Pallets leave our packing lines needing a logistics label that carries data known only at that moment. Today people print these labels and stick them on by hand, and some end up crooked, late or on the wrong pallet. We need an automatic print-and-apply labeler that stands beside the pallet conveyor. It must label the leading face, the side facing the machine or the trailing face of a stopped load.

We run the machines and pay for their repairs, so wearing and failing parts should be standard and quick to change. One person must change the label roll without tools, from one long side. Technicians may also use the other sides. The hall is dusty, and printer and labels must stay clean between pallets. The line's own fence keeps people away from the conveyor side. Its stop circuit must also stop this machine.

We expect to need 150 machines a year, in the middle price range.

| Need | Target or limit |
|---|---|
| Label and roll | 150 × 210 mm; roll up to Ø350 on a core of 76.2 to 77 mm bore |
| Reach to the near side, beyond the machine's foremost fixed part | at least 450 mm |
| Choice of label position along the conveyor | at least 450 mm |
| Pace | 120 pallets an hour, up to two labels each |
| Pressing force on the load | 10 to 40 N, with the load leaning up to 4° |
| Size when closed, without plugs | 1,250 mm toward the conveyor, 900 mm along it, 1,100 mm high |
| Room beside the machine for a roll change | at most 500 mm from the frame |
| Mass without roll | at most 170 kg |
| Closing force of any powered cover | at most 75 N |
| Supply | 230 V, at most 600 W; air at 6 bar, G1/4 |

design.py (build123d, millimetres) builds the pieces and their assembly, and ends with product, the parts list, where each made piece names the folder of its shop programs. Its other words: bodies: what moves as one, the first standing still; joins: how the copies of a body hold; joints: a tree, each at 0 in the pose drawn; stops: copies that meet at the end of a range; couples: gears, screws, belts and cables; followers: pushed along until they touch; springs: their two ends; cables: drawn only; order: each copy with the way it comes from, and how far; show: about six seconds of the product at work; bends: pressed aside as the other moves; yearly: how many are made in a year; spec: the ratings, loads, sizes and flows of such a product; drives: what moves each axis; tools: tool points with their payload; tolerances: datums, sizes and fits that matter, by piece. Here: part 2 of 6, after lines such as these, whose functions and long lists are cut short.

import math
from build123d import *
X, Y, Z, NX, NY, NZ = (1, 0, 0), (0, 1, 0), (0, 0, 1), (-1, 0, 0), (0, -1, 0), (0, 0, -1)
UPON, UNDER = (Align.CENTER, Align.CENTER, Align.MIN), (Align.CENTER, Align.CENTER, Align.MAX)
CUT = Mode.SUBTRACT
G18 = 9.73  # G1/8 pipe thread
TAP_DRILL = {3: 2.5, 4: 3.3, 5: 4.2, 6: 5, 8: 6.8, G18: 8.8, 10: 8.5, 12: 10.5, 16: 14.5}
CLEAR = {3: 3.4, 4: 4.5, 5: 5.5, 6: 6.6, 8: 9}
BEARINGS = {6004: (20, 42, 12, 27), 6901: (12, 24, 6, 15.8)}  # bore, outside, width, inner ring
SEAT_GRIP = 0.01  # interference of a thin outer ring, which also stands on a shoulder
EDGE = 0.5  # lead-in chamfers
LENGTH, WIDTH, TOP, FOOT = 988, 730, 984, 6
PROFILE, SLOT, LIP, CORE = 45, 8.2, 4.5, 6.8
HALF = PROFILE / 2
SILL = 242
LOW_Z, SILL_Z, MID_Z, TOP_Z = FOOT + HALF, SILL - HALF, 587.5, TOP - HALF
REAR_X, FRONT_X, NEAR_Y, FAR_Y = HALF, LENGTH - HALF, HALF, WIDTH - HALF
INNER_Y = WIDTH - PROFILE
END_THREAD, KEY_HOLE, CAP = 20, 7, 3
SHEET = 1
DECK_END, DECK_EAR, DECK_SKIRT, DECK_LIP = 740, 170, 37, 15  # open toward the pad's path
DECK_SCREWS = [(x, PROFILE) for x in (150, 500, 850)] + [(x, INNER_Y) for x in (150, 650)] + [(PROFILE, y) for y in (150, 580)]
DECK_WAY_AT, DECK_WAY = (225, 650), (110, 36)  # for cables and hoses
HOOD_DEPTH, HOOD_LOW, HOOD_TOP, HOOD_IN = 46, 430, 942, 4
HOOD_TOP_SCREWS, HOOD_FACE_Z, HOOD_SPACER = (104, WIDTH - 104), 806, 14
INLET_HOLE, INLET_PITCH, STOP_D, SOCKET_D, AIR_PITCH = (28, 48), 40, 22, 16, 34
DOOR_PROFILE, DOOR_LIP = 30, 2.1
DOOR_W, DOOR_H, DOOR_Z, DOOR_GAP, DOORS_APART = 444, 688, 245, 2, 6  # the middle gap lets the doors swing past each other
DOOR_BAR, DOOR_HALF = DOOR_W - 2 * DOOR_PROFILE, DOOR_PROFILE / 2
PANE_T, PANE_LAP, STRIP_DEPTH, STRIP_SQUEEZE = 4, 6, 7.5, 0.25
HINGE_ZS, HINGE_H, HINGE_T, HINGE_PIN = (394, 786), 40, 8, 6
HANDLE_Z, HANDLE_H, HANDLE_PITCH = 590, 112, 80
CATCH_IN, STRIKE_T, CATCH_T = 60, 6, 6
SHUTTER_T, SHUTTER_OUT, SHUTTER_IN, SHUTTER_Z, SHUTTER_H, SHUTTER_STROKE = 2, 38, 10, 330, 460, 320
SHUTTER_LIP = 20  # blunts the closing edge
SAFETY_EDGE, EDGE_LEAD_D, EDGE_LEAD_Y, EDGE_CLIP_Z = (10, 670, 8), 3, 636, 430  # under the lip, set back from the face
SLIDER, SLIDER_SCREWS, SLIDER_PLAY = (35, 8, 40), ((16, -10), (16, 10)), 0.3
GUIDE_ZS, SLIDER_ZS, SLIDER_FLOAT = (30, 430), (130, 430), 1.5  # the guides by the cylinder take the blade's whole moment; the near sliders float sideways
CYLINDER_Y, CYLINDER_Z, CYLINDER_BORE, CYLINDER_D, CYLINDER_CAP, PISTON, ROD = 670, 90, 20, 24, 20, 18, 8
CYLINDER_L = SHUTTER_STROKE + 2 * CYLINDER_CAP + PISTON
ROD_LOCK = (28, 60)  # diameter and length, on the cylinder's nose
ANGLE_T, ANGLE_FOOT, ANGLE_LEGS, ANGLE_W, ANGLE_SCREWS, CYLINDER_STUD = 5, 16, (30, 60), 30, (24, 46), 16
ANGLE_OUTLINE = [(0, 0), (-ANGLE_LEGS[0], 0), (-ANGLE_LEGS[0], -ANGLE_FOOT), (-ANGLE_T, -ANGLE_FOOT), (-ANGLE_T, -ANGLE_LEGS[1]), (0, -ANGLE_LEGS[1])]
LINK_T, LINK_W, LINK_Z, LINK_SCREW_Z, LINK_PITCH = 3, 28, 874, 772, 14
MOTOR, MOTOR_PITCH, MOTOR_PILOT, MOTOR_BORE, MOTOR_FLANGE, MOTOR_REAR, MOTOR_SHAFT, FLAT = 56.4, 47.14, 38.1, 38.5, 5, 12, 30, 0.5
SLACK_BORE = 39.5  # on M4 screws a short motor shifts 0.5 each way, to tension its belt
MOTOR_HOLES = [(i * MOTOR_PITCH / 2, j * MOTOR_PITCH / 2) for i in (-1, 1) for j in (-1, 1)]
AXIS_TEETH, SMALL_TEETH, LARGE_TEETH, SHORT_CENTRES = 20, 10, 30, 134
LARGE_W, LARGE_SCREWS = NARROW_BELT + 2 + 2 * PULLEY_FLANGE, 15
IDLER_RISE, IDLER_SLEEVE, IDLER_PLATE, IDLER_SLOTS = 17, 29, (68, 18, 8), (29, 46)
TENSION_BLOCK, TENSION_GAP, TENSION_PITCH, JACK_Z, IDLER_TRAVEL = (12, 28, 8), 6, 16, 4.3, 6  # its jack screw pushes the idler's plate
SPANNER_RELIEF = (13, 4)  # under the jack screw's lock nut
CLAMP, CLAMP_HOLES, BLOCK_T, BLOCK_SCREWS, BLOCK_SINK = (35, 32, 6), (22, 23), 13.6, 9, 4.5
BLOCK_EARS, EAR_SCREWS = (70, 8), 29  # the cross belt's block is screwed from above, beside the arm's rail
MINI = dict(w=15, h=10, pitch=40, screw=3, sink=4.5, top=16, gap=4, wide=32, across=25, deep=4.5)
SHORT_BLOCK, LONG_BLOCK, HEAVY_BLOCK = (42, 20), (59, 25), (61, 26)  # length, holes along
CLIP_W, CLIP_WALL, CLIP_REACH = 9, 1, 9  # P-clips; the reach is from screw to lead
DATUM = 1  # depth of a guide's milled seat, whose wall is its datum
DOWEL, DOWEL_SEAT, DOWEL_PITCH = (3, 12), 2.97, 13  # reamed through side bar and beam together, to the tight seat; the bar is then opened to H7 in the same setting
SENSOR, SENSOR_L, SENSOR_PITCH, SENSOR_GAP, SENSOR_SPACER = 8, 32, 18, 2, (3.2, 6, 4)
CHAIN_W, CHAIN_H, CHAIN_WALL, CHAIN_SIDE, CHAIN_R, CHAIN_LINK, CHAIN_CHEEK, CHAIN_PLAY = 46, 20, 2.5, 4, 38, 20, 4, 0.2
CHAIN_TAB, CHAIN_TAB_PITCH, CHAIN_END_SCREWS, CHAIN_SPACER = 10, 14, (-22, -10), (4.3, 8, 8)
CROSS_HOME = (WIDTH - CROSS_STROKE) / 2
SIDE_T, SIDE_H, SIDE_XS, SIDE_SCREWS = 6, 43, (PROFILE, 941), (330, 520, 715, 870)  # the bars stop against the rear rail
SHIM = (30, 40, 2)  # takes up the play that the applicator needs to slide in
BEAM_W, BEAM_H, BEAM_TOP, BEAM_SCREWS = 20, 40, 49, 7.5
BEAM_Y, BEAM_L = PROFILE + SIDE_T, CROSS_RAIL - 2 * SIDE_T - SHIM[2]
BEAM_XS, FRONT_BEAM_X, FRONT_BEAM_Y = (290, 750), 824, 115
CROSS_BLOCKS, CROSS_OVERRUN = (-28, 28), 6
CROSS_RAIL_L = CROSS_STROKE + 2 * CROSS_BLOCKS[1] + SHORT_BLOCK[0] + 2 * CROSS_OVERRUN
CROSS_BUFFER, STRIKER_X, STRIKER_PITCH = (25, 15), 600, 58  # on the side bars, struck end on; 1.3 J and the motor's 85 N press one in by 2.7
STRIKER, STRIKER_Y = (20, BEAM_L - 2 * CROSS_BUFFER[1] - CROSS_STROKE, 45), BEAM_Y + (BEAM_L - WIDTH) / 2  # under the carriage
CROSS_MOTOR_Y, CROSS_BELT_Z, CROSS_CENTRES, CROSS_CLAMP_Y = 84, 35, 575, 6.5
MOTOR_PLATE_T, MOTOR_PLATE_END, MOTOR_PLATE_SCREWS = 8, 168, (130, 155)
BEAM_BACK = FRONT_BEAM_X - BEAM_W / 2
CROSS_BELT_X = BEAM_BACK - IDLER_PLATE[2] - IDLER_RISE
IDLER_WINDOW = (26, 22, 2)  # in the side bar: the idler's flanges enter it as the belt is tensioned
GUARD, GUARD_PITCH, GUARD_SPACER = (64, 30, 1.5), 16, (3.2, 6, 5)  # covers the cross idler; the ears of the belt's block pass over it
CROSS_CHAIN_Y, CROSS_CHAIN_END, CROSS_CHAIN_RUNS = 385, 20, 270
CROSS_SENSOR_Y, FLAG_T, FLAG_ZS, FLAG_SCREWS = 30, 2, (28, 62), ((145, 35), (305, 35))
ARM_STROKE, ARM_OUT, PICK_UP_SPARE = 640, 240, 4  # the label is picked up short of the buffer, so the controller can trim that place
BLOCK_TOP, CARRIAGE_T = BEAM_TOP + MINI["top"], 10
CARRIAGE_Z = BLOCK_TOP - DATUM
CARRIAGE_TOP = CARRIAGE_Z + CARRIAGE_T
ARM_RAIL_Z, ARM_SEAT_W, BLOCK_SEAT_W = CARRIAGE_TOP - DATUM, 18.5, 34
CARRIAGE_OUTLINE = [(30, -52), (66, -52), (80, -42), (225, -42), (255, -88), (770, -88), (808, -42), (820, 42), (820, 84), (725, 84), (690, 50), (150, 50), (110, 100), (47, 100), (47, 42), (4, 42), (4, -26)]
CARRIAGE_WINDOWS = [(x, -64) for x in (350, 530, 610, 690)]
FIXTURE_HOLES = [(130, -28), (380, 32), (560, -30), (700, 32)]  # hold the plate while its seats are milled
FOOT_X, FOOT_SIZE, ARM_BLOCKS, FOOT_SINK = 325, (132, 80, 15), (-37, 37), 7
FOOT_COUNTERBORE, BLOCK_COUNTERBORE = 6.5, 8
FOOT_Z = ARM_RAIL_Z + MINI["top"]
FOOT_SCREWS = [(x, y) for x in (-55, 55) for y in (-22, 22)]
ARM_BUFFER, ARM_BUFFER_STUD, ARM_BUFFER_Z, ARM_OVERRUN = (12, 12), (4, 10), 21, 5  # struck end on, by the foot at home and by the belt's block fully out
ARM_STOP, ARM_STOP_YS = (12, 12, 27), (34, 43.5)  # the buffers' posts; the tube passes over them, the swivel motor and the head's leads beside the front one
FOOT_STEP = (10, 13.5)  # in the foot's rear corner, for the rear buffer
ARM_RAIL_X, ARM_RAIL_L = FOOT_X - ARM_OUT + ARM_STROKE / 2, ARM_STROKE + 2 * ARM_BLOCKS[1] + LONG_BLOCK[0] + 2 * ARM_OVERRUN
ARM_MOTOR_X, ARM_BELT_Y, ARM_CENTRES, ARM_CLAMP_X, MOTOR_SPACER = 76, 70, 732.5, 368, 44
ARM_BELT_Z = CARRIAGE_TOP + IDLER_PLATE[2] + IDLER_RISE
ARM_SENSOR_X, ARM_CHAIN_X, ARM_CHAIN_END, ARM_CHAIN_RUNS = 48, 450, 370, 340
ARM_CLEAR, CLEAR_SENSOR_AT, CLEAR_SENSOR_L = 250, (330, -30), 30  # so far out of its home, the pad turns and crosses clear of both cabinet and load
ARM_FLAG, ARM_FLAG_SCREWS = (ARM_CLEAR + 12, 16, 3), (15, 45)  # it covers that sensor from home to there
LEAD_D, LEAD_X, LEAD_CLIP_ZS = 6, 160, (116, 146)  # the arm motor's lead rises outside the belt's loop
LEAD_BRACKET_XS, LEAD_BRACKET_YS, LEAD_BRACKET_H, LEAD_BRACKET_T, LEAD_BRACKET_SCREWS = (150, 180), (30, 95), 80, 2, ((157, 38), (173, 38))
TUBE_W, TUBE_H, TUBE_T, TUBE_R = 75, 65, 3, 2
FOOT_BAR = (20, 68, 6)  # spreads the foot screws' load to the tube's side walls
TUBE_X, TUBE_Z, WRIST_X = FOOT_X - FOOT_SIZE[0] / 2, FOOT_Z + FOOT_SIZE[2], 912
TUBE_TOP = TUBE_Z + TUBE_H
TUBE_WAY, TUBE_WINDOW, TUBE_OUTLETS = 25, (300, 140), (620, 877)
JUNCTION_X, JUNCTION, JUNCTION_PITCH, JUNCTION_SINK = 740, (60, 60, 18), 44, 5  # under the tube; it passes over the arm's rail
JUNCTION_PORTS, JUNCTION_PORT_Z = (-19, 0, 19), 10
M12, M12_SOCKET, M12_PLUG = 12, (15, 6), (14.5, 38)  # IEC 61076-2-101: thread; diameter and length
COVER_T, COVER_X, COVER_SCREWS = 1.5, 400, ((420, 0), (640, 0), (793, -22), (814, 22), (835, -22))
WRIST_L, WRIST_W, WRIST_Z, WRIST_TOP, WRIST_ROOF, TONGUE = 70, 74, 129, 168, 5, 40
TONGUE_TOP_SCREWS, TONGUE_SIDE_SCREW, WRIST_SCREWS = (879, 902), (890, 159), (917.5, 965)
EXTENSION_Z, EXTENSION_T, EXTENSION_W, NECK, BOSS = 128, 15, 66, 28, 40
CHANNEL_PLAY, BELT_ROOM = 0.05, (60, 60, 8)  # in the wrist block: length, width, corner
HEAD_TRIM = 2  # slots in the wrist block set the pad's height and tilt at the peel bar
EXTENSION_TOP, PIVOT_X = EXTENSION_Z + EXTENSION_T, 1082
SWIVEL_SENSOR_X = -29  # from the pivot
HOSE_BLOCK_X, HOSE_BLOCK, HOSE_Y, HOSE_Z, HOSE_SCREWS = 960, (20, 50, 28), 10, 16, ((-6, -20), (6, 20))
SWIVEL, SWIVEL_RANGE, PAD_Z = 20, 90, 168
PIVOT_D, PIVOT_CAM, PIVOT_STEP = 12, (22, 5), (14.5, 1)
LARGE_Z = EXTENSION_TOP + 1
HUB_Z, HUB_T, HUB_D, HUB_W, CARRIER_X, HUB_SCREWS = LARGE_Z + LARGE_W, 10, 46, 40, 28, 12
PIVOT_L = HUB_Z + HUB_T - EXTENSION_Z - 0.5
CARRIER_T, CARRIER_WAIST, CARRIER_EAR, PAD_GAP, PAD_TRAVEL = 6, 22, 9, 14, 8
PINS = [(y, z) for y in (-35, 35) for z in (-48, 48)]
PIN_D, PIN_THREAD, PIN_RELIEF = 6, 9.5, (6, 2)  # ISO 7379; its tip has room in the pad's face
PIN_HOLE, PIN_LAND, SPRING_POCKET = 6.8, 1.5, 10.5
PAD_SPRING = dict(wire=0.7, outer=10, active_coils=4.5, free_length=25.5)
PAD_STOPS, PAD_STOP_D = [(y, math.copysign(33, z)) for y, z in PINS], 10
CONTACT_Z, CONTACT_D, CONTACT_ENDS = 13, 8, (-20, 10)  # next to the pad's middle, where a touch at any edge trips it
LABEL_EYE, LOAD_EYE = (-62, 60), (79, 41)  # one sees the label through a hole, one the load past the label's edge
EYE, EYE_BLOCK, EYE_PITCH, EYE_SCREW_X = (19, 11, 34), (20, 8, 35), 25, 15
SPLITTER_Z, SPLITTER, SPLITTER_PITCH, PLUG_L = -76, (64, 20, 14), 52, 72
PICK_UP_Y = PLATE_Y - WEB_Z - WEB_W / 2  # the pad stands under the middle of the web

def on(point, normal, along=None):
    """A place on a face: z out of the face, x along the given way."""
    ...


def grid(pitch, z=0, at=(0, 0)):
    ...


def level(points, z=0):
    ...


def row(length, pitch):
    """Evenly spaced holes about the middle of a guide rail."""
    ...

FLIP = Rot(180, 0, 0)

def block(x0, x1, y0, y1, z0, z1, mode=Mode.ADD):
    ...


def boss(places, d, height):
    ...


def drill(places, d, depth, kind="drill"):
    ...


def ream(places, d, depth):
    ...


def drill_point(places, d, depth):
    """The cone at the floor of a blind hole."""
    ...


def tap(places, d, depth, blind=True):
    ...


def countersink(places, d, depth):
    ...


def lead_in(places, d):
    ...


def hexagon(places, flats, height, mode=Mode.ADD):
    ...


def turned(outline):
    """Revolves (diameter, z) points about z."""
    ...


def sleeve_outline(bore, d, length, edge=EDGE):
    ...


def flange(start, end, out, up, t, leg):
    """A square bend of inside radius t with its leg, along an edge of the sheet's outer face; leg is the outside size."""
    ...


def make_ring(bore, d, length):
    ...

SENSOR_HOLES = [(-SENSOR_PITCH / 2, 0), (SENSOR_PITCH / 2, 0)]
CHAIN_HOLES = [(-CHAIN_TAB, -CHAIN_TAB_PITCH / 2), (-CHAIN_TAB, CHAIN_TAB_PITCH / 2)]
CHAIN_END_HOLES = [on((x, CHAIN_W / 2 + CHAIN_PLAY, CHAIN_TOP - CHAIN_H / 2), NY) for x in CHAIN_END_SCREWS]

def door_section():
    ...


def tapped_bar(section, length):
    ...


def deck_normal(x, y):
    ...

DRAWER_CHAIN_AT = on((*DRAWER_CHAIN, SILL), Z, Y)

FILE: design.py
def make_deck():
    bend = 2 * SHEET
    x0, x1, x2, y0, y1 = PROFILE + bend, DECK_END - bend, LENGTH - PROFILE - 3, PROFILE + bend, INNER_Y - bend
    with BuildPart() as deck:
        with BuildSketch():
            Polygon((x0, y0), (x2, y0), (x2, DECK_EAR), (x1, DECK_EAR), (x1, y1), (x0, y1), align=None)
            with Locations(DECK_WAY_AT):
                SlotOverall(*DECK_WAY, mode=CUT)
        extrude(amount=-SHEET)
        flange((x0 + bend, y0, 0), (x2, y0, 0), NY, NZ, SHEET, DECK_SKIRT)
        flange((x0 + bend, y1, 0), (x1 - bend, y1, 0), Y, NZ, SHEET, DECK_SKIRT)
        flange((x0, y0 + bend, 0), (x0, y1 - bend, 0), NX, NZ, SHEET, DECK_SKIRT)
        flange((x1, DECK_EAR + bend, 0), (x1, y1 - bend, 0), X, NZ, SHEET, DECK_LIP)
        drill([on((x, y, -HALF), deck_normal(x, y)) * Pos(0, 0, SHEET) for x, y in DECK_SCREWS], CLEAR[6], SHEET)
        drill([Pos(0, 0, -SILL) * DRAWER_CHAIN_AT * p for p in level(CHAIN_HOLES)], CLEAR[4], SHEET)
    return deck.part


def make_grommet(way, wall):
    length, width = way
    with BuildPart() as grommet:
        with BuildSketch(Plane.XY.offset(2)):
            SlotOverall(length + 6, width + 6)
            SlotOverall(length - 4, width - 4, mode=CUT)
        extrude(amount=-4 - wall)
        with BuildSketch():
            SlotOverall(length + 8, width + 8)
            SlotOverall(length, width, mode=CUT)
        extrude(amount=-wall, mode=CUT)
    return grommet.part


def make_hood():
    bend, x = 2 * SHEET, HOOD_DEPTH
    near, far = HOOD_IN + bend, WIDTH - HOOD_IN - bend
    with BuildPart() as hood:
        block(x - SHEET, x, near, far, HOOD_LOW, HOOD_TOP - bend)
        flange((x, near + 1, HOOD_TOP - bend), (x, far - 1, HOOD_TOP - bend), Z, NX, SHEET, x - bend)
        flange((bend, near + 1, HOOD_TOP - SHEET), (bend, far - 1, HOOD_TOP - SHEET), NX, Z, SHEET, TOP + 2 * SHEET - HOOD_TOP)
        for y, out in ((near, NY), (far, Y)):
            flange((x, y, HOOD_LOW), (x, y, HOOD_TOP - bend - 1), out, NX, SHEET, x - 1)
        drill([on((SHEET, y, TOP_Z), X) for y in HOOD_TOP_SCREWS] + [on((x, y, HOOD_FACE_Z), X) for y in (NEAR_Y, FAR_Y)], CLEAR[6], SHEET)
    return hood.part


HOOD_SPACER_OUTLINE = sleeve_outline(CLEAR[6], HOOD_SPACER, HOOD_DEPTH - SHEET)


def make_hood_spacer():
    with BuildPart() as spacer:
        turned(HOOD_SPACER_OUTLINE)
    return spacer.part


# Doors

STILE_KEY_HOLES = [on((DOOR_HALF, 0, z), X) for z in (DOOR_HALF, DOOR_H - DOOR_HALF)]
HANDLE_HOLES = [on((0, DOOR_HALF, HANDLE_Z - DOOR_Z + s * HANDLE_PITCH / 2), Y) for s in (-1, 1)]


def make_hinge_stile():
    with BuildPart() as stile:
        extrude(door_section(), amount=DOOR_H)
        drill(STILE_KEY_HOLES, KEY_HOLE, DOOR_PROFILE)
    return stile.part


def make_handle_stile():
    with BuildPart() as stile:
        extrude(door_section(), amount=DOOR_H)
        drill(STILE_KEY_HOLES, KEY_HOLE, DOOR_PROFILE)
        drill(HANDLE_HOLES, CLEAR[4], DOOR_PROFILE)
    return stile.part


def make_door_bar():
    return tapped_bar(door_section(), DOOR_BAR)


LIGHT = (DOOR_BAR, DOOR_H - 2 * DOOR_PROFILE)


def make_pane():
    with BuildPart() as pane:
        with BuildSketch():
            RectangleRounded(LIGHT[0] + 2 * PANE_LAP, LIGHT[1] + 2 * PANE_LAP, 3)
        extrude(amount=PANE_T / 2, both=True)
    return pane.part


def make_pane_strip():
    with BuildPart() as strip:
        Box(LIGHT[0] + 2 * STRIP_DEPTH, LIGHT[1] + 2 * STRIP_DEPTH, SLOT)
        Box(LIGHT[0] - 2, LIGHT[1] - 2, SLOT, mode=CUT)
        Box(LIGHT[0] + 2 * PANE_LAP, LIGHT[1] + 2 * PANE_LAP, PANE_T - 2 * STRIP_SQUEEZE, mode=CUT)
    return strip.part


HINGE_POST_X, HINGE_DOOR_X = HALF + DOOR_GAP / 2, -DOOR_HALF - DOOR_GAP / 2


KNUCKLES, KNUCKLE_GAP = [HINGE_H * (k - 2) / 4 for k in range(4)], 0.3  # their lower faces


def hinge_leaf(screw_x, end, own):
    with BuildPart() as leaf:
        block(0, end, 0, HINGE_T, -HINGE_H / 2, HINGE_H / 2)
        chamfer(leaf.edges().filter_by(Axis.Z).group_by(Axis.X)[-1 if end > 0 else 0].sort_by(Axis.Y)[0], 1.5)
        boss([Pos(0, 0, -HINGE_H / 2)], 2 * HINGE_T - 0.4, HINGE_H)
        drill([Pos(0, 0, z + (HINGE_H / 2 + KNUCKLE_GAP) / 2) for z in KNUCKLES if z not in own], 2 * HINGE_T + 0.4, HINGE_H / 4 + KNUCKLE_GAP)
        drill([Pos(0, 0, HINGE_H / 2)], HINGE_PIN + (0.1 if end < 0 else 0), HINGE_H)
        countersink([on((screw_x, 0, 0), NY)], 6, HINGE_T)
    return leaf.part


def make_post_leaf():
    return hinge_leaf(HINGE_POST_X, HINGE_POST_X + HALF - 1, KNUCKLES[::2])


def make_door_leaf():
    return hinge_leaf(HINGE_DOOR_X, HINGE_DOOR_X - DOOR_HALF + 1, KNUCKLES[1::2])


def make_hinge_pin():
    with BuildPart() as pin:
        boss([Pos(0, 0, -HINGE_H / 2)], HINGE_PIN, HINGE_H)
        boss([Pos(0, 0, HINGE_H / 2), FLIP * Pos(0, 0, HINGE_H / 2)], 10, 0.6)
    return pin.part


def make_handle():
    with BuildPart() as handle:
        with BuildSketch():
            with BuildLine():
                Polyline((-12, -20), (-12, 0), (13, 0), (13, -5))
                ThreePointArc((13, -5), (4, -16), (12, -27))
                Line((12, -27), (17, -27))
                ThreePointArc((17, -27), (25, -35), (17, -43))
                Line((17, -43), (11, -43))
                RadiusArc((11, -43), (-12, -20), 23)
            make_face()
        extrude(amount=HANDLE_H / 2, both=True)
        chamfer(handle.edges().group_by(Axis.Z)[0] + handle.edges().group_by(Axis.Z)[-1], 1.5)
        drill([on((0, 0, s * HANDLE_PITCH / 2), Y) for s in (-1, 1)], 4, 11)
    return handle.part


STRIKE_Z = DOOR_Z + DOOR_H - DOOR_HALF


def make_catch():
    """Hangs on the top rail's inner face; its magnet and coded switch meet the strike."""
    drop = STRIKE_Z - TOP_Z
    with BuildPart() as catch:
        block(-18, 18, 0, CATCH_T, drop - 13, 13)
        block(-18, 18, DOOR_PROFILE + STRIKE_T - PROFILE, 0, drop - 13, drop + 13)
        fillet(catch.edges().filter_by(Axis.Y).filter_by(lambda e: abs(e.center().Z - drop + 13) < 0.1 or e.center().Z > 12), 3)
        drill([on((0, CATCH_T, 0), Y)], CLEAR[6], CATCH_T)
    return catch.part


def make_strike():
    with BuildPart() as strike:
        with BuildSketch():
            RectangleRounded(34, 24, 3)
        extrude(amount=STRIKE_T)
        countersink([Pos(0, 0, STRIKE_T)], 6, STRIKE_T)
    return strike.part


# Shutter

LINK_SCREWS = [(CYLINDER_Y + s * LINK_PITCH / 2, LINK_SCREW_Z) for s in (-1, 1)]
FLANGE_FACE = Pos(0, SHUTTER_T / 2, 0)
SLIDERS_AT = [Pos(0, NEAR_Y, z) * FLANGE_FACE for z in SLIDER_ZS]
INNER_GUIDES_AT, OUTER_GUIDES_AT = ([Pos(0, FAR_Y, z) * turn * FLANGE_FACE for z in GUIDE_ZS] for turn in (FLIP, Pos()))
SLIDER_HOLES = [on((x, 0, z), NY) for x, z in SLIDER_SCREWS]
SLIDER_GROOVE = (-LIP - SLIDER_PLAY, SLIDER_PLAY)
GUIDE_WEB, SLIDER_WEB = ((SLOT - SHUTTER_T) / 2 - play for play in (SLIDER_PLAY, SLIDER_FLOAT))
SAFETY_EDGE_AT = Pos(SHUTTER_OUT - SHUTTER_LIP + SAFETY_EDGE[0] / 2, WIDTH / 2, 0)
EDGE_CLIP_AT = on((SHUTTER_OUT - SHUTTER_T, EDGE_LEAD_Y + CLIP_REACH, EDGE_CLIP_Z), NX)


def make_shutter():
    bend, near, far = 2 * SHUTTER_T, NEAR_Y - SHUTTER_T / 2, FAR_Y + SHUTTER_T / 2
    with BuildPart() as shutter:
        block(SHUTTER_OUT - SHUTTER_T, SHUTTER_OUT, near + bend, far - bend, bend, SHUTTER_H)
        flange((SHUTTER_OUT, near + bend + 1, bend), (SHUTTER_OUT, far - bend - 1, bend), NZ, NX, SHUTTER_T, SHUTTER_LIP)
        for y, out in ((near + bend, NY), (far - bend, Y)):
            flange((SHUTTER_OUT, y, bend + 1), (SHUTTER_OUT, y, SHUTTER_H), out, NX, SHUTTER_T, SHUTTER_OUT + SHUTTER_IN)
        drill([on((SHUTTER_OUT, y, z - SHUTTER_Z), X) for y, z in LINK_SCREWS], CLEAR[5], SHUTTER_T)
        drill([at * p * Pos(0, 0, SHUTTER_T) for at in SLIDERS_AT + INNER_GUIDES_AT for p in SLIDER_HOLES], CLEAR[4], SHUTTER_T)
        drill([EDGE_CLIP_AT], CLEAR[3], SHUTTER_T)
    return shutter.part


def make_safety_edge():
    width, length, height = SAFETY_EDGE
    with BuildPart() as edge:
        Box(width, length, height, align=UNDER)
        fillet(edge.edges().filter_by(Axis.Y).group_by(Axis.Z)[0], 4)
    return edge.part


def slot_slider(web):
    """Lies on the shutter's flange and hooks round the lip of the post's 8 mm slot."""
    width, thick, height = SLIDER
    with BuildPart() as guide:
        block(-SHUTTER_IN, width - SHUTTER_IN, 0, thick, -height / 2, height / 2)
        block(*SLIDER_GROOVE, web, thick, -height, height, CUT)
        drill([p * Pos(0, 0, -thick) * FLIP for p in SLIDER_HOLES], CLEAR[4], thick)
    return guide.part


def make_shutter_guide():
    return slot_slider(GUIDE_WEB)


def make_shutter_slider():
    return slot_slider(SLIDER_WEB)


def make_shutter_link():
    bend, x = 2 * LINK_T, LENGTH + SHUTTER_OUT - SHUTTER_T - FRONT_X
    with BuildPart() as link:
        block(-15, x - bend, -LINK_W / 2, LINK_W / 2, 0, LINK_T)
        flange((x - bend, -LINK_W / 2, LINK_T), (x - bend, LINK_W / 2, LINK_T), X, NZ, LINK_T, LINK_Z + LINK_T - LINK_SCREW_Z + 12)
        drill([Pos(0, 0, LINK_T)], CLEAR[ROD], LINK_T)
        drill([on((x, y - CYLINDER_Y, z - LINK_Z), X) for y, z in LINK_SCREWS], CLEAR[5], LINK_T)
    return link.part


CYLINDER_PORTS = [on((1 - d / 2, 0, z), NX) for d, z in ((CYLINDER_D, CYLINDER_CAP / 2), (CYLINDER_D, CYLINDER_L - CYLINDER_CAP / 2), (ROD_LOCK[0], CYLINDER_L + ROD_LOCK[1] / 2))]


def make_cylinder():
    length, cap, nose = CYLINDER_L, CYLINDER_CAP, CYLINDER_L + ROD_LOCK[1]
    with BuildPart() as cylinder:
        turned([(0, -CYLINDER_STUD), (16, -CYLINDER_STUD), (16, 0), (CYLINDER_D, 0), (CYLINDER_D, cap), (21.6, cap), (21.6, length - cap), (CYLINDER_D, length - cap), (CYLINDER_D, length),
                (ROD_LOCK[0], length), (ROD_LOCK[0], nose), (ROD + 0.1, nose), (ROD + 0.1, length - cap), (CYLINDER_BORE, length - cap), (CYLINDER_BORE, cap), (0, cap)])
        with Locations(*CYLINDER_PORTS):
            Box(14, 14, 2, align=UPON, mode=CUT)
        drill(CYLINDER_PORTS, 5, 5)
    return cylinder.part


def make_piston_rod():
    low, tip = CYLINDER_CAP + SHUTTER_STROKE, LINK_Z + LINK_T + 10 - CYLINDER_Z
    with BuildPart() as rod:
        turned([(0, low), (CYLINDER_BORE - 0.1, low), (CYLINDER_BORE - 0.1, low + PISTON), (ROD, low + PISTON), (ROD, tip), (0, tip)])
    return rod.part


def make_cylinder_bracket():
    with BuildPart() as bracket:
        with BuildSketch(Plane.YZ):
            Polygon(*ANGLE_OUTLINE, align=None)
        extrude(amount=ANGLE_W / 2, both=True)
        tap([Pos(0, CYLINDER_Y - INNER_Y, 0)], 16, ANGLE_FOOT, blind=False)
        drill([on((0, -ANGLE_T, -z), NY) for z in ANGLE_SCREWS], CLEAR[6], ANGLE_T)
    return bracket.part


# Fittings of the rear and far walls, z outward

def make_mains_inlet():
    with BuildPart() as inlet:
        with BuildSketch():
            RectangleRounded(INLET_PITCH + 10, INLET_HOLE[1] + 8, 5)
        extrude(amount=3)
        with BuildSketch():
            RectangleRounded(INLET_HOLE[0] - 0.6, INLET_HOLE[1] - 0.6, 1)
        extrude(amount=-26)
        with BuildSketch(Plane.XY.offset(3)):  # IEC 60320 C14
            Polygon((-12, -4), (-12, -15), (-7, -20), (7, -20), (12, -15), (12, -4), align=None)
        extrude(amount=-17, mode=CUT)
        for x, y in ((-7, -10), (7, -10), (0, -14)):
            block(x - 1, x + 1, y - 2, y + 2, -14, -1)
        block(-10, 10, 7, 21, 3, 7)
        drill([Pos(s * INLET_PITCH / 2, 0, 3) for s in (-1, 1)], CLEAR[3], 3)
    return inlet.part


def make_stop_button():
    with BuildPart() as button:
        turned([(0, -14), (STOP_D, -14), (STOP_D, 0), (30, 0), (30, 10), (22, 10), (22, 18), (40, 20), (40, 28), (30, 33), (0, 34)])
    return button.part


def make_stop_contacts():
    with BuildPart() as contacts:
        block(-15, 15, -20, 20, -42, -SHEET)
        drill([Pos(0, 0, -SHEET)], STOP_D, 15)
    return contacts.part


def make_reset_button():
    with BuildPart() as button:
        turned([(0, -28), (13, -28), (13, -12), (SOCKET_D, -12), (SOCKET_D, 0), (20, 0), (18, 2.5), (12, 2.5), (12, 4), (0, 4)])
    return button.part


def make_gland():
    with BuildPart() as gland:
        hexagon([Pos()], 19, 5)
        turned([(0, -9), (SOCKET_D, -9), (SOCKET_D, 8), (18, 8), (18, 18), (12, 22), (0, 22)])
        drill([Pos(0, 0, 22)], 8.2, 31)  # its seal closes on the cord
    return gland.part


def make_line_socket():
    with BuildPart() as socket:  # M12, IEC 61076-2-101
        hexagon([Pos()], 19, 4)
        boss([Pos()], 14.5, 14)
        boss([FLIP], SOCKET_D, 12)
        drill([Pos(0, 0, 14)], 12, 10)
        boss([Pos(0, 0, 4)], 8, 9)
    return socket.part


def make_socket_nut():
    with BuildPart() as nut:
        hexagon([Pos()], 19, 3)
        drill([FLIP], SOCKET_D, 3)
    return nut.part


def make_air_unit():
    with BuildPart() as unit:
        block(-24, 24, -24, 24, 0, 62)
        fillet(unit.edges().filter_by(Axis.Y), 4)
        boss([on((0, 24, 40), Y)], 32, 42)  # pressure knob
        boss([on((0, -24, 40), NY)], 38, 78)  # filter bowl
        boss([on((0, -102, 40), NY)], 10, 14)
        boss([Pos(0, 0, 62)], 14, 6)
        boss([Pos(0, 0, 68)], 42, 20)  # gauge
        block(24, 58, -18, 18, 22, 58)  # shut-off valve
        boss([on((41, 18, 40), Y)], 24, 16)
        drill([on((58, 0, 40), X)], 13.2, 12)  # G1/4 inlet
        boss([FLIP], 14, 14)
        drill([FLIP * Pos(0, 0, 14)], 8.1, 14)
        drill([FLIP * Pos(s * AIR_PITCH / 2, 0, 0) for s in (-1, 1)], 5, 12)
    return unit.part


# Cross axis

SIDE_BEAM_SCREWS = (-BEAM_SCREWS, BEAM_SCREWS)
MOTOR_PLATE_X = BEAM_BACK - MOTOR_PLATE_T / 2
DOWEL_XS = (-DOWEL_PITCH / 2, DOWEL_PITCH / 2)
SIDE_DOWELS = [on((x + s, 0, 0), NY) for x in BEAM_XS for s in DOWEL_XS]
CROSS_BUFFER_AT = on((STRIKER_X, SIDE_T, 0), Y)


def make_side_bar():
    """One bar serves both sides, turned over about its length."""
    with BuildPart() as bar:
        block(*SIDE_XS, 0, SIDE_T, -SIDE_H / 2, SIDE_H / 2)
        with BuildSketch(Plane.XZ):
            with Locations((CROSS_BELT_X, LOW_Z - CROSS_BELT_Z)):
                RectangleRounded(*IDLER_WINDOW)
        extrude(amount=-SIDE_T, mode=CUT)
        tap([CROSS_BUFFER_AT], 6, SIDE_T, blind=False)
        drill([on((x, 0, 0), NY) for x in SIDE_SCREWS], CLEAR[6], SIDE_T)
        countersink([on((x, 0, z), NY) for x in (*BEAM_XS, FRONT_BEAM_X) for z in SIDE_BEAM_SCREWS], 6, SIDE_T)
        countersink([on((MOTOR_PLATE_X, 0, z), NY) for z in SIDE_BEAM_SCREWS], 4, SIDE_T)
        ream(SIDE_DOWELS, DOWEL[0], SIDE_T)
    return bar.part


def make_shim():
    """Drops over its screw."""
    with BuildPart() as shim:
        with BuildSketch():
            Rectangle(*SHIM[:2])
            SlotCenterPoint((0, -SHIM[1] / 2), (0, 0), CLEAR[6], mode=CUT)
        extrude(amount=SHIM[2])
    return shim.part


def beam(start, ends, top=BEAM_TOP):
    """A bar across the cabinet; y and z are the cabinet's."""
    block(-BEAM_W / 2, BEAM_W / 2, start, BEAM_Y + BEAM_L, top - BEAM_H, top)
    tap([on((0, y, LOW_Z + z), way) for y, way in ends for z in SIDE_BEAM_SCREWS], 6, 16)


CROSS_CHAIN_Z = CARRIAGE_Z - CHAIN_CHEEK - CHAIN_PLAY - CHAIN_W / 2
CROSS_CHAIN_ON_BEAM = on((-BEAM_W / 2, CROSS_CHAIN_Y, CROSS_CHAIN_Z), NX, NY)
FLAG_ON_BEAM = on((BEAM_W / 2, 0, 0), X)

TENSION_AT = Pos(IDLER_PLATE[1] / 2 - IDLER_PLATE[0] - TENSION_GAP - TENSION_BLOCK[0] / 2, 0, 0)  # from the idler
TENSION_HOLES = [(0, -TENSION_PITCH / 2), (0, TENSION_PITCH / 2)]
LOCK_NUT_AT = TENSION_AT * Pos(-TENSION_BLOCK[0] / 2 - 2, 0, 0)
CROSS_IDLER_ON_BEAM = on((-BEAM_W / 2, CROSS_MOTOR_Y + CROSS_CENTRES, CROSS_BELT_Z), NX, Y)
GUARD_ON_BEAM = Pos(0, BEAM_Y + BEAM_L - GUARD[1] / 2, BEAM_TOP)
GUARD_HOLES = [(0, -GUARD_PITCH / 2), (0, GUARD_PITCH / 2)]


def rail_seat():
    ends = [(BEAM_Y, NY), (BEAM_Y + BEAM_L, Y)]
    beam(BEAM_Y, ends, BEAM_TOP + DATUM)
    block(-MINI["w"] / 2, BEAM_W, 0, WIDTH, BEAM_TOP, BEAM_TOP + DATUM, CUT)
    dowels, depth = [on((x, y, LOW_Z), way) for y, way in ends for x in DOWEL_XS], DOWEL[1] - SIDE_T + 1
    ream(dowels, DOWEL_SEAT, depth)
    drill_point(dowels, DOWEL_SEAT, depth)
    tap([Pos(0, WIDTH / 2 + y, BEAM_TOP) for y in row(CROSS_RAIL_L, MINI["pitch"])], 3, 7.5)


def make_front_rail_beam():
    with BuildPart() as part:
        rail_seat()
        drill([CROSS_IDLER_ON_BEAM * Pos(-s, 0, 0) for s in IDLER_SLOTS], KEY_HOLE, BEAM_W)  # the key reaches the idler's screws through these
    return part.part


def make_rear_rail_beam():
    with BuildPart() as part:
        rail_seat()
        tap([CROSS_CHAIN_ON_BEAM * p for p in level(CHAIN_HOLES)], 4, 9)
        tap([FLAG_ON_BEAM * p for p in level(FLAG_SCREWS)], 4, 8)
    return part.part


def make_home_flag():
    """It covers the carriage's sensor from the near stop to the pick-up line, so the sensor tells which way that line lies."""
    start, end = CROSS_HOME + CROSS_SENSOR_Y - SENSOR, PICK_UP_Y + CROSS_SENSOR_Y
    with BuildPart() as flag:
        with BuildSketch():
            with Locations((start, FLAG_ZS[0])):
                RectangleRounded(end - start, FLAG_ZS[1] - FLAG_ZS[0], 1, align=Align.MIN)
        extrude(amount=FLAG_T)
        drill(level(FLAG_SCREWS, FLAG_T), CLEAR[4], FLAG_T)
    return flag.part


def make_front_beam():
    with BuildPart() as part:
        beam(FRONT_BEAM_Y, [(BEAM_Y + BEAM_L, Y)])
        tap([on((-BEAM_W / 2, y, LOW_Z), NX) for y in MOTOR_PLATE_SCREWS], 6, 13.5)
        tap([CROSS_IDLER_ON_BEAM * Pos(-s, 0, 0) for s in IDLER_SLOTS], 5, 10)
        tap([CROSS_IDLER_ON_BEAM * TENSION_AT * p for p in level(TENSION_HOLES)], 4, 9.5)
        drill([CROSS_IDLER_ON_BEAM * LOCK_NUT_AT], *SPANNER_RELIEF)
        drill_point([CROSS_IDLER_ON_BEAM * LOCK_NUT_AT], *SPANNER_RELIEF)
        tap([GUARD_ON_BEAM * p for p in level(GUARD_HOLES)], 3, 6.5)
    return part.part


def make_idler_guard():
    length, width, thick = GUARD
    with BuildPart() as guard:
        with BuildSketch():
            with Locations(((BEAM_W - length) / 2, 0)):
                RectangleRounded(length, width, 3)
        extrude(amount=thick)
        drill(level(GUARD_HOLES, thick), CLEAR[3], thick)
    return guard.part


MOTOR_PLATE_HOLES = [Pos(y - CROSS_MOTOR_Y, CROSS_BELT_Z - LOW_Z, MOTOR_PLATE_T) for y in MOTOR_PLATE_SCREWS]


def make_motor_plate():
    """About the motor's axis: x toward the idler, y downward, z toward the belt."""
    with BuildPart() as plate:
        block(BEAM_Y - CROSS_MOTOR_Y, MOTOR_PLATE_END - CROSS_MOTOR_Y, -28, 28, 0, MOTOR_PLATE_T)
        drill([Pos(0, 0, MOTOR_PLATE_T)], MOTOR_BORE, MOTOR_PLATE_T)
        tap(level(MOTOR_HOLES, MOTOR_PLATE_T), 5, MOTOR_PLATE_T, blind=False)
        drill(MOTOR_PLATE_HOLES, CLEAR[6], MOTOR_PLATE_T)
        tap([on((BEAM_Y - CROSS_MOTOR_Y, CROSS_BELT_Z - LOW_Z + z, MOTOR_PLATE_T / 2), NX) for z in SIDE_BEAM_SCREWS], 4, 7.5)
    return plate.part


def make_idler_plate():
    """Its slots tension the belt."""
    length, width, thick = IDLER_PLATE
    with BuildPart() as plate:
        with BuildSketch():
            with Locations(((width - length) / 2, 0)):
                RectangleRounded(length, width, 3)
            with Locations(*[(-s, 0) for s in IDLER_SLOTS]):
                SlotCenterToCenter(IDLER_TRAVEL, CLEAR[5] + 0.3, mode=CUT)
        extrude(amount=thick)
        tap([Pos(0, 0, thick)], 6, thick, blind=False)
    return plate.part


JACK_AT = on((-TENSION_BLOCK[0] / 2, 0, JACK_Z), NX)


def make_tension_block():
    with BuildPart() as part:
        Box(*TENSION_BLOCK, align=UPON)
        countersink(level(TENSION_HOLES, TENSION_BLOCK[2]), 4, TENSION_BLOCK[2])
        tap([JACK_AT], 4, TENSION_BLOCK[0], blind=False)
    return part.part


BLOCK_HOLES, EAR_HOLES = ([(-x, 0), (x, 0)] for x in (BLOCK_SCREWS, EAR_SCREWS))


def make_cross_belt_block():
    """It comes off with its belt."""
    with BuildPart() as part:
        Box(CLAMP[0], CLAMP[1], BLOCK_T, align=UPON)
        Box(BLOCK_EARS[0], CLAMP[1], BLOCK_EARS[1], align=UPON)
        tap(level(EAR_HOLES, BLOCK_EARS[1]), 4, BLOCK_EARS[1], blind=False)
        tap(grid(CLAMP_HOLES, BLOCK_T), 3, BLOCK_T, blind=False)
    return part.part


STRIKER_HOLES = [(0, -STRIKER_PITCH / 2), (0, STRIKER_PITCH / 2)]


def make_striker():
    """Its ends meet the cross axis's buffers."""
    with BuildPart() as part:
        Box(*STRIKER, align=UNDER)
        tap(level(STRIKER_HOLES), 6, 13.5)
    return part.part


def make_belt_block():
    """Its front end is flush with the foot's, and meets the arm's front buffer."""
    with BuildPart() as part:
        block(-CLAMP[0] / 2, FOOT_X + FOOT_SIZE[0] / 2 - ARM_CLAMP_X, -CLAMP[1] / 2, CLAMP[1] / 2, 0, BLOCK_T)
        drill(level(BLOCK_HOLES, BLOCK_T), CLEAR[4], BLOCK_T)
        drill(level(BLOCK_HOLES, BLOCK_T), BLOCK_COUNTERBORE, BLOCK_SINK)
        tap(grid(CLAMP_HOLES, BLOCK_T), 3, BLOCK_T, blind=False)
    return part.part


# Carriage and arm: x and z are the cabinet's as drawn, y is from the arm's centre line

ARM_BUFFER_FACES = (FOOT_X - ARM_OUT - FOOT_SIZE[0] / 2 + FOOT_STEP[0], FOOT_X - ARM_OUT + ARM_STROKE + FOOT_SIZE[0] / 2)
ARM_STOPS = [Pos(x, y, CARRIAGE_TOP) * Rot(0, 0, turn) * Pos(-ARM_BUFFER[1] - ARM_STOP[0] / 2, 0, 0) for x, y, turn in zip(ARM_BUFFER_FACES, ARM_STOP_YS, (0, 180))]
ARM_STOP_HOLES = [stop * Pos(0, 0, z - CARRIAGE_TOP) * FLIP for stop, z in zip(ARM_STOPS, (CARRIAGE_Z, BLOCK_TOP))]  # the front one lies in the cross blocks' seat
ARM_BUFFER_ON = on((ARM_STOP[0] / 2, 0, ARM_BUFFER_Z), X)
CROSS_BLOCK_HOLES = [p for x in BEAM_XS for y in CROSS_BLOCKS for p in grid((MINI["across"], SHORT_BLOCK[1]), CARRIAGE_TOP, (x, y))]
CROSS_CLAMP_AT = on((CROSS_BELT_X, CROSS_CLAMP_Y, BLOCK_TOP), NZ, Y)
CROSS_CLAMP_HOLES = [Pos(CROSS_BELT_X, CROSS_CLAMP_Y + y, CARRIAGE_TOP) for y, _ in EAR_HOLES]
CROSS_SENSOR_ON = on((BEAM_XS[0] + BEAM_W / 2 + CHAIN_SPACER[2] + FLAG_T + SENSOR_GAP + SENSOR_L / 2, CROSS_SENSOR_Y, CARRIAGE_Z), NZ)  # faces the flag
BLOCK_SEATS = [(BEAM_XS[0] - MINI["wide"] / 2, BEAM_XS[0] - MINI["wide"] / 2 + BLOCK_SEAT_W), (BEAM_XS[1] - BLOCK_SEAT_W / 2, max(CARRIAGE_OUTLINE)[0])]  # the rear seat's first wall is the blocks' datum
ARM_CLAMP_AT = on((ARM_CLAMP_X, FOOT_SIZE[1] / 2, ARM_BELT_Z), Y)
ARM_IDLER_AT = Pos(ARM_MOTOR_X + ARM_CENTRES, ARM_BELT_Y, CARRIAGE_TOP)
ARM_SENSOR_ON = Pos(ARM_SENSOR_X, -(MINI["wide"] + SENSOR_L) / 2 - SENSOR_GAP, CARRIAGE_TOP) * Rot(0, 0, 90)  # faces the rear block at home
STRIKER_AT = Pos(STRIKER_X, STRIKER_Y, CARRIAGE_Z)
ARM_FLAG_AT = on((CLEAR_SENSOR_AT[0] + ARM_OUT - ARM_CLEAR, CLEAR_SENSOR_AT[1], FOOT_Z), NZ)
ARM_FLAG_HOLES = [(x, 0) for x in ARM_FLAG_SCREWS]
CLEAR_TIP = FOOT_Z - ARM_FLAG[2] - SENSOR_GAP - CARRIAGE_Z
CLEAR_ENDS = (CLEAR_TIP - CLEAR_SENSOR_L, CLEAR_TIP)
LEAD_CLIPS = [on((LEAD_X + CLIP_REACH, LEAD_BRACKET_YS[1], z), Y) for z in LEAD_CLIP_ZS]
ARM_CHAIN_Y = -TUBE_W / 2 - CHAIN_CHEEK - CHAIN_PLAY - CHAIN_W / 2
ARM_CHAIN_AT, ARM_CHAIN_END_AT = (Pos(x, ARM_CHAIN_Y, CARRIAGE_TOP) for x in (ARM_CHAIN_X, ARM_CHAIN_END))
CROSS_CHAIN_END_AT = on((BEAM_XS[0] - BEAM_W / 2 - CHAIN_SPACER[2], CROSS_CHAIN_END, CROSS_CHAIN_Z), NX, NY)


def make_carriage_plate():
    """Steel: stiff under the overhung arm, and it grows with its rail."""
    through = dict(depth=CARRIAGE_T, blind=False)
    with BuildPart() as plate:
        with BuildSketch(Plane.XY.offset(CARRIAGE_Z)) as outline:
            Polygon(*CARRIAGE_OUTLINE, align=None)
            fillet(outline.vertices(), 5)
            with Locations(*CARRIAGE_WINDOWS):
                SlotOverall(60, 24, mode=CUT)
        extrude(amount=CARRIAGE_T)
        with BuildSketch(Plane.XY.offset(ARM_RAIL_Z)):  # the arm rail's seat
            with Locations((0, -MINI["w"] / 2)):
                Rectangle(LENGTH, ARM_SEAT_W, align=Align.MIN)
        extrude(amount=DATUM, mode=CUT)
        for xs in BLOCK_SEATS:
            block(*xs, -WIDTH / 2, WIDTH / 2, CARRIAGE_Z, BLOCK_TOP, CUT)
        drill(CROSS_BLOCK_HOLES, CLEAR[3], CARRIAGE_T)
        drill(CROSS_BLOCK_HOLES, FOOT_COUNTERBORE, DATUM)
        drill(CROSS_CLAMP_HOLES, CLEAR[4], CARRIAGE_T)
        drill(level(FIXTURE_HOLES, CARRIAGE_TOP) + [STRIKER_AT * p for p in level(STRIKER_HOLES, CARRIAGE_T)], CLEAR[6], CARRIAGE_T)
        drill([ARM_IDLER_AT * LOCK_NUT_AT], SPANNER_RELIEF[0], CARRIAGE_T)
        countersink(ARM_STOP_HOLES, 5, CARRIAGE_T)
        tap(level(LEAD_BRACKET_SCREWS, CARRIAGE_TOP), 4, **through)
        tap(level([CLEAR_SENSOR_AT], CARRIAGE_TOP), CONTACT_D, **through)
        tap([Pos(ARM_RAIL_X + x, 0, CARRIAGE_TOP) for x in row(ARM_RAIL_L, MINI["pitch"])] + [at * p for at in (ARM_SENSOR_ON, CROSS_SENSOR_ON) for p in level(SENSOR_HOLES)], 3, **through)
        tap([ARM_CHAIN_AT * p for p in level(CHAIN_HOLES)] + [ARM_IDLER_AT * TENSION_AT * p for p in level(TENSION_HOLES)], 4, **through)
        tap([CROSS_CHAIN_END_AT * p * Pos(0, 0, -CHAIN_CHEEK) for p in CHAIN_END_HOLES], 3, **through)
        tap(grid((MOTOR_PITCH, MOTOR_PITCH), CARRIAGE_TOP, (ARM_MOTOR_X, ARM_BELT_Y)) + [ARM_IDLER_AT * Pos(-s, 0, 0) for s in IDLER_SLOTS], 5, **through)
    return plate.part


def make_arm_stop():
    """It carries one of the arm's buffers."""
    with BuildPart() as post:
        Box(*ARM_STOP, align=UPON)
        tap([FLIP], 5, 12)
        tap([ARM_BUFFER_ON], ARM_BUFFER_STUD[0], ARM_STOP[0], blind=False)
    return post.part


def make_lead_bracket():
    """It passes under the arm's belt and stands between it and the motor's lead."""
    (x0, x1), (y0, y1), t = LEAD_BRACKET_XS, LEAD_BRACKET_YS, LEAD_BRACKET_T
    with BuildPart() as bracket:
        block(x0, x1, y0, y1 - 2 * t, CARRIAGE_TOP, CARRIAGE_TOP + t)
        flange((x0, y1 - 2 * t, CARRIAGE_TOP), (x1, y1 - 2 * t, CARRIAGE_TOP), Y, Z, t, LEAD_BRACKET_H)
        drill(level(LEAD_BRACKET_SCREWS, CARRIAGE_TOP + t), CLEAR[4], t)
        tap(LEAD_CLIPS, 3, t, blind=False)
    return bracket.part


def make_arm_flag():
    """From its rear edge, where the sensor switches."""
    length, width, thick = ARM_FLAG
    with BuildPart() as flag:
        with BuildSketch():
            RectangleRounded(length, width, 1, align=(Align.MIN, Align.CENTER))
        extrude(amount=thick)
        countersink(level(ARM_FLAG_HOLES, thick), 3, thick)
    return flag.part


FOOT_BLOCK_HOLES = [p for x in ARM_BLOCKS for p in grid((LONG_BLOCK[1], MINI["across"]), FOOT_SIZE[2], (x, 0))]


def make_arm_foot():
    rear, side = -FOOT_SIZE[0] / 2, FOOT_SIZE[1] / 2
    with BuildPart() as foot:
        Box(*FOOT_SIZE, align=UPON)
        block(rear, rear + FOOT_STEP[0], side - FOOT_STEP[1], side, 0, FOOT_SIZE[2], CUT)
        drill(FOOT_BLOCK_HOLES, CLEAR[3], FOOT_SIZE[2])
        drill(FOOT_BLOCK_HOLES, FOOT_COUNTERBORE, FOOT_SINK)
        tap(level(FOOT_SCREWS, FOOT_SIZE[2]), 5, FOOT_SIZE[2], blind=False)
        tap([Pos(-FOOT_X, 0, -FOOT_Z) * ARM_CLAMP_AT * p for p in level(BLOCK_HOLES)], 4, 8.5)
        tap([Pos(-FOOT_X, 0, -FOOT_Z) * ARM_FLAG_AT * p for p in level(ARM_FLAG_HOLES)], 3, 8.5)
    return foot.part


def make_foot_bar():
    with BuildPart() as bar:
        with BuildSketch():
            RectangleRounded(FOOT_BAR[0], FOOT_BAR[1], 2)
        extrude(amount=FOOT_BAR[2])
        drill([Pos(0, y, FOOT_BAR[2]) for x, y in FOOT_SCREWS if x > 0], CLEAR[6], FOOT_BAR[2])
    return bar.part


def tongue_screws(top, side):
    return [Pos(x, 0, top) for x in TONGUE_TOP_SCREWS] + [on((TONGUE_SIDE_SCREW[0], s * side, TONGUE_SIDE_SCREW[1]), (0, s, 0)) for s in (-1, 1)]


TUBE_WAYS = [on((TUBE_WINDOW[0], -TUBE_W / 2, TUBE_WINDOW[1]), NY)] + [on((x, 0, TUBE_Z), NZ) for x in TUBE_OUTLETS]
JUNCTION_AT, JUNCTION_HOLES = on((JUNCTION_X, 0, TUBE_Z), NZ), [(-JUNCTION_PITCH / 2, 0), (JUNCTION_PITCH / 2, 0)]


def make_arm_beam():
    with BuildPart() as tube:
        with BuildSketch(Plane.YZ.offset(TUBE_X)):
            with Locations((0, TUBE_Z + TUBE_H / 2)):
                RectangleRounded(TUBE_W, TUBE_H, TUBE_R)
                Rectangle(TUBE_W - 2 * TUBE_T, TUBE_H - 2 * TUBE_T, mode=CUT)
        extrude(amount=WRIST_X - TUBE_X)
        drill([on((FOOT_X + x, y, TUBE_Z), NZ) for x, y in FOOT_SCREWS], CLEAR[5], TUBE_T)
        drill([Pos(FOOT_X + x, y, TUBE_TOP) for x, y in FOOT_SCREWS], 10, TUBE_T)  # the driver reaches the foot's screws through these
        drill(TUBE_WAYS, TUBE_WAY, TUBE_T)
        drill(tongue_screws(TUBE_TOP, TUBE_W / 2), CLEAR[4], TUBE_T)
        tap([JUNCTION_AT * p for p in level(JUNCTION_HOLES)], 3, TUBE_T, blind=False)
        tap(level(COVER_SCREWS, TUBE_TOP) + [ARM_CHAIN_END_AT * p * Pos(0, 0, -CHAIN_CHEEK) for p in CHAIN_END_HOLES], 3, TUBE_T, blind=False)
    return tube.part


COVER_TOP, COVER_SIDE = TUBE_TOP + COVER_T, TUBE_W / 2 + COVER_T


def make_arm_cover():
    flat = COVER_SIDE - 2 * COVER_T
    with BuildPart() as cover:
        block(COVER_X, WRIST_X, -flat, flat, TUBE_TOP, COVER_TOP)
        for s in (-1, 1):
            flange((COVER_X, s * flat, COVER_TOP), (WRIST_X, s * flat, COVER_TOP), (0, s, 0), NZ, COVER_T, COVER_TOP - TUBE_Z)
        drill(level(COVER_SCREWS, COVER_TOP), CLEAR[3], COVER_T)
        drill(tongue_screws(COVER_TOP, COVER_SIDE)[:2], 9, COVER_T)  # these two screws bear on the tube, and hold the wrist while the cover is off
        drill(tongue_screws(COVER_TOP, COVER_SIDE)[2:], CLEAR[4], COVER_T)
    return cover.part


HEAD_SOCKETS = [on((JUNCTION[0] / 2 + M12_SOCKET[1], y, JUNCTION_PORT_Z), X) for y in JUNCTION_PORTS]
TRUNK_SOCKET = on((-JUNCTION[0] / 2 - M12_SOCKET[1], 0, JUNCTION_PORT_Z), NX)


def make_junction():
    length, width, height = JUNCTION
    with BuildPart() as box:
        with BuildSketch():
            RectangleRounded(length, width, 3)
        extrude(amount=height)
        boss([p * FLIP for p in (*HEAD_SOCKETS, TRUNK_SOCKET)], *M12_SOCKET)
        drill(HEAD_SOCKETS, M12, M12_SOCKET[1] + 1)
        boss([TRUNK_SOCKET], M12, M12_SOCKET[1])
        drill(level(JUNCTION_HOLES, height), CLEAR[3], height)
        drill(level(JUNCTION_HOLES, height), 6.5, JUNCTION_SINK)
    return box.part


def wrist_screws(side):
    return [on((x, s * side, EXTENSION_Z + EXTENSION_T / 2), (0, s, 0)) for x in WRIST_SCREWS for s in (-1, 1)]


CHANNEL_TOP, WRIST_SLOT = EXTENSION_TOP + HEAD_TRIM, (CLEAR[4], CLEAR[4] + 2 * HEAD_TRIM, 2)


def make_wrist_block():
    front, tongue_top, tongue_side = WRIST_X + WRIST_L, TUBE_TOP - TUBE_T, TUBE_W / 2 - TUBE_T - 0.1
    with BuildPart() as wrist:
        block(WRIST_X, front, -WRIST_W / 2, WRIST_W / 2, WRIST_Z, WRIST_TOP)
        block(WRIST_X - TONGUE, WRIST_X, -tongue_side, tongue_side, CHANNEL_TOP, tongue_top)
        chamfer(wrist.faces().sort_by(Axis.X)[0].edges(), 1)
        block(WRIST_X, front, -EXTENSION_W / 2 - CHANNEL_PLAY, EXTENSION_W / 2 + CHANNEL_PLAY, WRIST_Z, CHANNEL_TOP, CUT)
        with BuildSketch(Plane.XY.offset(CHANNEL_TOP)):  # room for the pulley and its belt
            with Locations((front, 0)):
                RectangleRounded(2 * BELT_ROOM[0], *BELT_ROOM[1:])
        extrude(amount=WRIST_TOP - WRIST_ROOF - CHANNEL_TOP, mode=CUT)
        with BuildSketch(Plane.XZ):
            with Locations(*[(x, EXTENSION_Z + EXTENSION_T / 2) for x in WRIST_SCREWS]):
                RectangleRounded(*WRIST_SLOT)
        extrude(amount=WRIST_W, both=True, mode=CUT)
        tap(tongue_screws(tongue_top, tongue_side), 4, 9.5)
        tap([Pos(HOSE_BLOCK_X + x, y, WRIST_TOP) for x, y in HOSE_SCREWS], 3, WRIST_ROOF, blind=False)
    return wrist.part


SWIVEL_SENSOR_AT = on((PIVOT_X + SWIVEL_SENSOR_X, 0, EXTENSION_Z), NZ)
SWIVEL_MOTOR_X = PIVOT_X - SHORT_CENTRES


def make_extension_plate():
    _, seat, width, _ = BEARINGS[6901]
    with BuildPart() as plate:
        with BuildSketch(Plane.XY.offset(EXTENSION_Z)) as outline:
            with Locations((WRIST_X + 1, 0)):
                Rectangle(WRIST_L - 1, EXTENSION_W, align=(Align.MIN, Align.CENTER))
                Rectangle(PIVOT_X - WRIST_X - 1, NECK, align=(Align.MIN, Align.CENTER))
            with Locations((PIVOT_X, 0)):
                Circle(BOSS / 2)
            fillet([v for v in outline.vertices() if abs(abs(v.Y) - NECK / 2) < 0.01], 8)
        extrude(amount=EXTENSION_T)
        drill([Pos(SWIVEL_MOTOR_X, 0, EXTENSION_TOP)], SLACK_BORE, EXTENSION_T)
        tap(grid((MOTOR_PITCH, MOTOR_PITCH), EXTENSION_TOP, (SWIVEL_MOTOR_X, 0)), 4, EXTENSION_T, blind=False)
        drill([Pos(PIVOT_X, 0, EXTENSION_TOP)], seat - 2, EXTENSION_T)
        seats = [Pos(PIVOT_X, 0, EXTENSION_TOP), on((PIVOT_X, 0, EXTENSION_Z), NZ)]
        drill(seats, seat - SEAT_GRIP, width)
        lead_in(seats, seat - SEAT_GRIP)
        tap(wrist_screws(EXTENSION_W / 2), 4, 9.5)
        tap([SWIVEL_SENSOR_AT * p for p in level(SENSOR_HOLES)], 3, 9)
    return plate.part


HOSE_PORTS = [on((s * HOSE_BLOCK[0] / 2, y, HOSE_Z), (s, 0, 0)) for s in (-1, 1) for y in (-HOSE_Y, HOSE_Y)]
GAUGE_PORT = on((0, -HOSE_BLOCK[1] / 2, HOSE_Z), NY)


def make_hose_block():
    with BuildPart() as part:
        Box(*HOSE_BLOCK, align=UPON)
        drill(HOSE_PORTS[:2], TAP_DRILL[G18], HOSE_BLOCK[0])
        tap(HOSE_PORTS, G18, 7.5, blind=False)
        drill([GAUGE_PORT], TAP_DRILL[5], HOSE_BLOCK[1] / 2 - HOSE_Y)  # plugged port for a vacuum gauge
        tap([GAUGE_PORT], 5, 7.5, blind=False)
        drill(level(HOSE_SCREWS, HOSE_BLOCK[2]), CLEAR[3], HOSE_BLOCK[2])
    return part.part


# Head

CAM_Z, CAM_CUT = -PIVOT_STEP[1] - PIVOT_CAM[1], 0.3 - PIVOT_STEP[1]
PIVOT_OUTLINE = [(PIVOT_D - 2 * EDGE, PIVOT_L), (PIVOT_D, PIVOT_L - EDGE), (PIVOT_D, 0), (PIVOT_STEP[0], 0), (PIVOT_STEP[0], -PIVOT_STEP[1]), (PIVOT_CAM[0], -PIVOT_STEP[1]), (PIVOT_CAM[0], CAM_Z)]
PIVOT_SPACER = (PIVOT_D + 0.1, 15, EXTENSION_T - 2 * BEARINGS[6901][2])  # the end screw clamps the inner rings through it, not through the balls
PIVOT_FLAT = (LARGE_Z - EXTENSION_Z + 3.5, LARGE_Z - EXTENSION_Z + 11.5)


def make_pivot_shaft():
    with BuildPart() as shaft:
        turned([(0, PIVOT_L), *PIVOT_OUTLINE, (0, CAM_Z)])
        tap([Pos(0, 0, PIVOT_L)], 5, 12.5)
        block(PIVOT_D / 2 - FLAT, PIVOT_D, -PIVOT_D, PIVOT_D, *PIVOT_FLAT, CUT)
        block(-PIVOT_CAM[0], PIVOT_CAM[0], 0, PIVOT_CAM[0], CAM_Z, CAM_CUT, CUT)  # this edge passes the home sensor with the pad straight ahead
    return shaft.part


HUB_HOLES = [(0, -LARGE_SCREWS), (0, LARGE_SCREWS)]


def make_swivel_hub():
    with BuildPart() as hub:
        with BuildSketch() as outline:
            Circle(HUB_D / 2)
            Rectangle(CARRIER_X, HUB_W, align=(Align.MIN, Align.CENTER))
            fillet([v for v in outline.vertices() if abs(abs(v.Y) - HUB_W / 2) < 0.01 and v.X < CARRIER_X - 1], 8)
        extrude(amount=HUB_T)
        ream([Pos(0, 0, HUB_T)], PIVOT_D, HUB_T)
        countersink(level(HUB_HOLES, HUB_T), 4, HUB_T)
        tap([on((CARRIER_X, y, HUB_T / 2), X) for y in (-HUB_SCREWS, HUB_SCREWS)], 5, 12.5)
    return hub.part


CARRIER_SCREWS = [(y, HUB_Z + HUB_T / 2 - PAD_Z) for y in (-HUB_SCREWS, HUB_SCREWS)]


def make_pad_carrier():
    """The head's plates lie with x across the pad, y upward and z toward the load."""
    (across, up), (_, stop) = PINS[-1], PAD_STOPS[-1]
    with BuildPart() as carrier:
        with BuildSketch() as outline:
            Rectangle(2 * CARRIER_WAIST, 2 * up)
            with GridLocations(1, up + stop, 1, 2):
                RectangleRounded(2 * (across + CARRIER_EAR), up - stop + 2 * CARRIER_EAR, CARRIER_EAR)
            fillet([v for v in outline.vertices() if abs(abs(v.X) - CARRIER_WAIST) < 0.01], 6)
        extrude(amount=CARRIER_T)
        drill(level(PINS, CARRIER_T), PIN_HOLE, CARRIER_T)
        drill(level(PINS, CARRIER_T), SPRING_POCKET, CARRIER_T - PIN_LAND)
        countersink(level(CARRIER_SCREWS, CARRIER_T), 5, CARRIER_T)
        tap([Pos(0, CONTACT_Z, CARRIER_T)], CONTACT_D, CARRIER_T, blind=False)
    return carrier.part


def make_guide_pin():
    with BuildPart() as pin:  # ISO 7379 shoulder screw
        shoulder = CARRIER_T + PAD_GAP
        turned([(0, 4.5), (9, 4.5), (10, 4), (10, 0), (PIN_D - 0.03, 0), (PIN_D - 0.03, -shoulder), (5, -shoulder), (5, -shoulder - PIN_THREAD), (0, -shoulder - PIN_THREAD)])
        hexagon([Pos(0, 0, 4.5)], 3, -2.5, CUT)
    return pin.part


def make_pad_spring():
    return make_ring(PAD_SPRING["outer"] - 2 * PAD_SPRING["wire"], PAD_SPRING["outer"], PAD_GAP + CARRIER_T - PIN_LAND)


def make_pad_stop():
    with BuildPart() as stop:
        boss([FLIP], PAD_STOP_D, PAD_GAP - PAD_TRAVEL)
    return stop.part


SPLITTER_SCREWS = [(s * SPLITTER_PITCH / 2, SPLITTER_Z) for s in (-1, 1)]
EYES = [LABEL_EYE, LOAD_EYE]
EYE_BLOCKS = [(y - math.copysign(EYE[1] + EYE_BLOCK[1], y) / 2, z) for y, z in EYES]
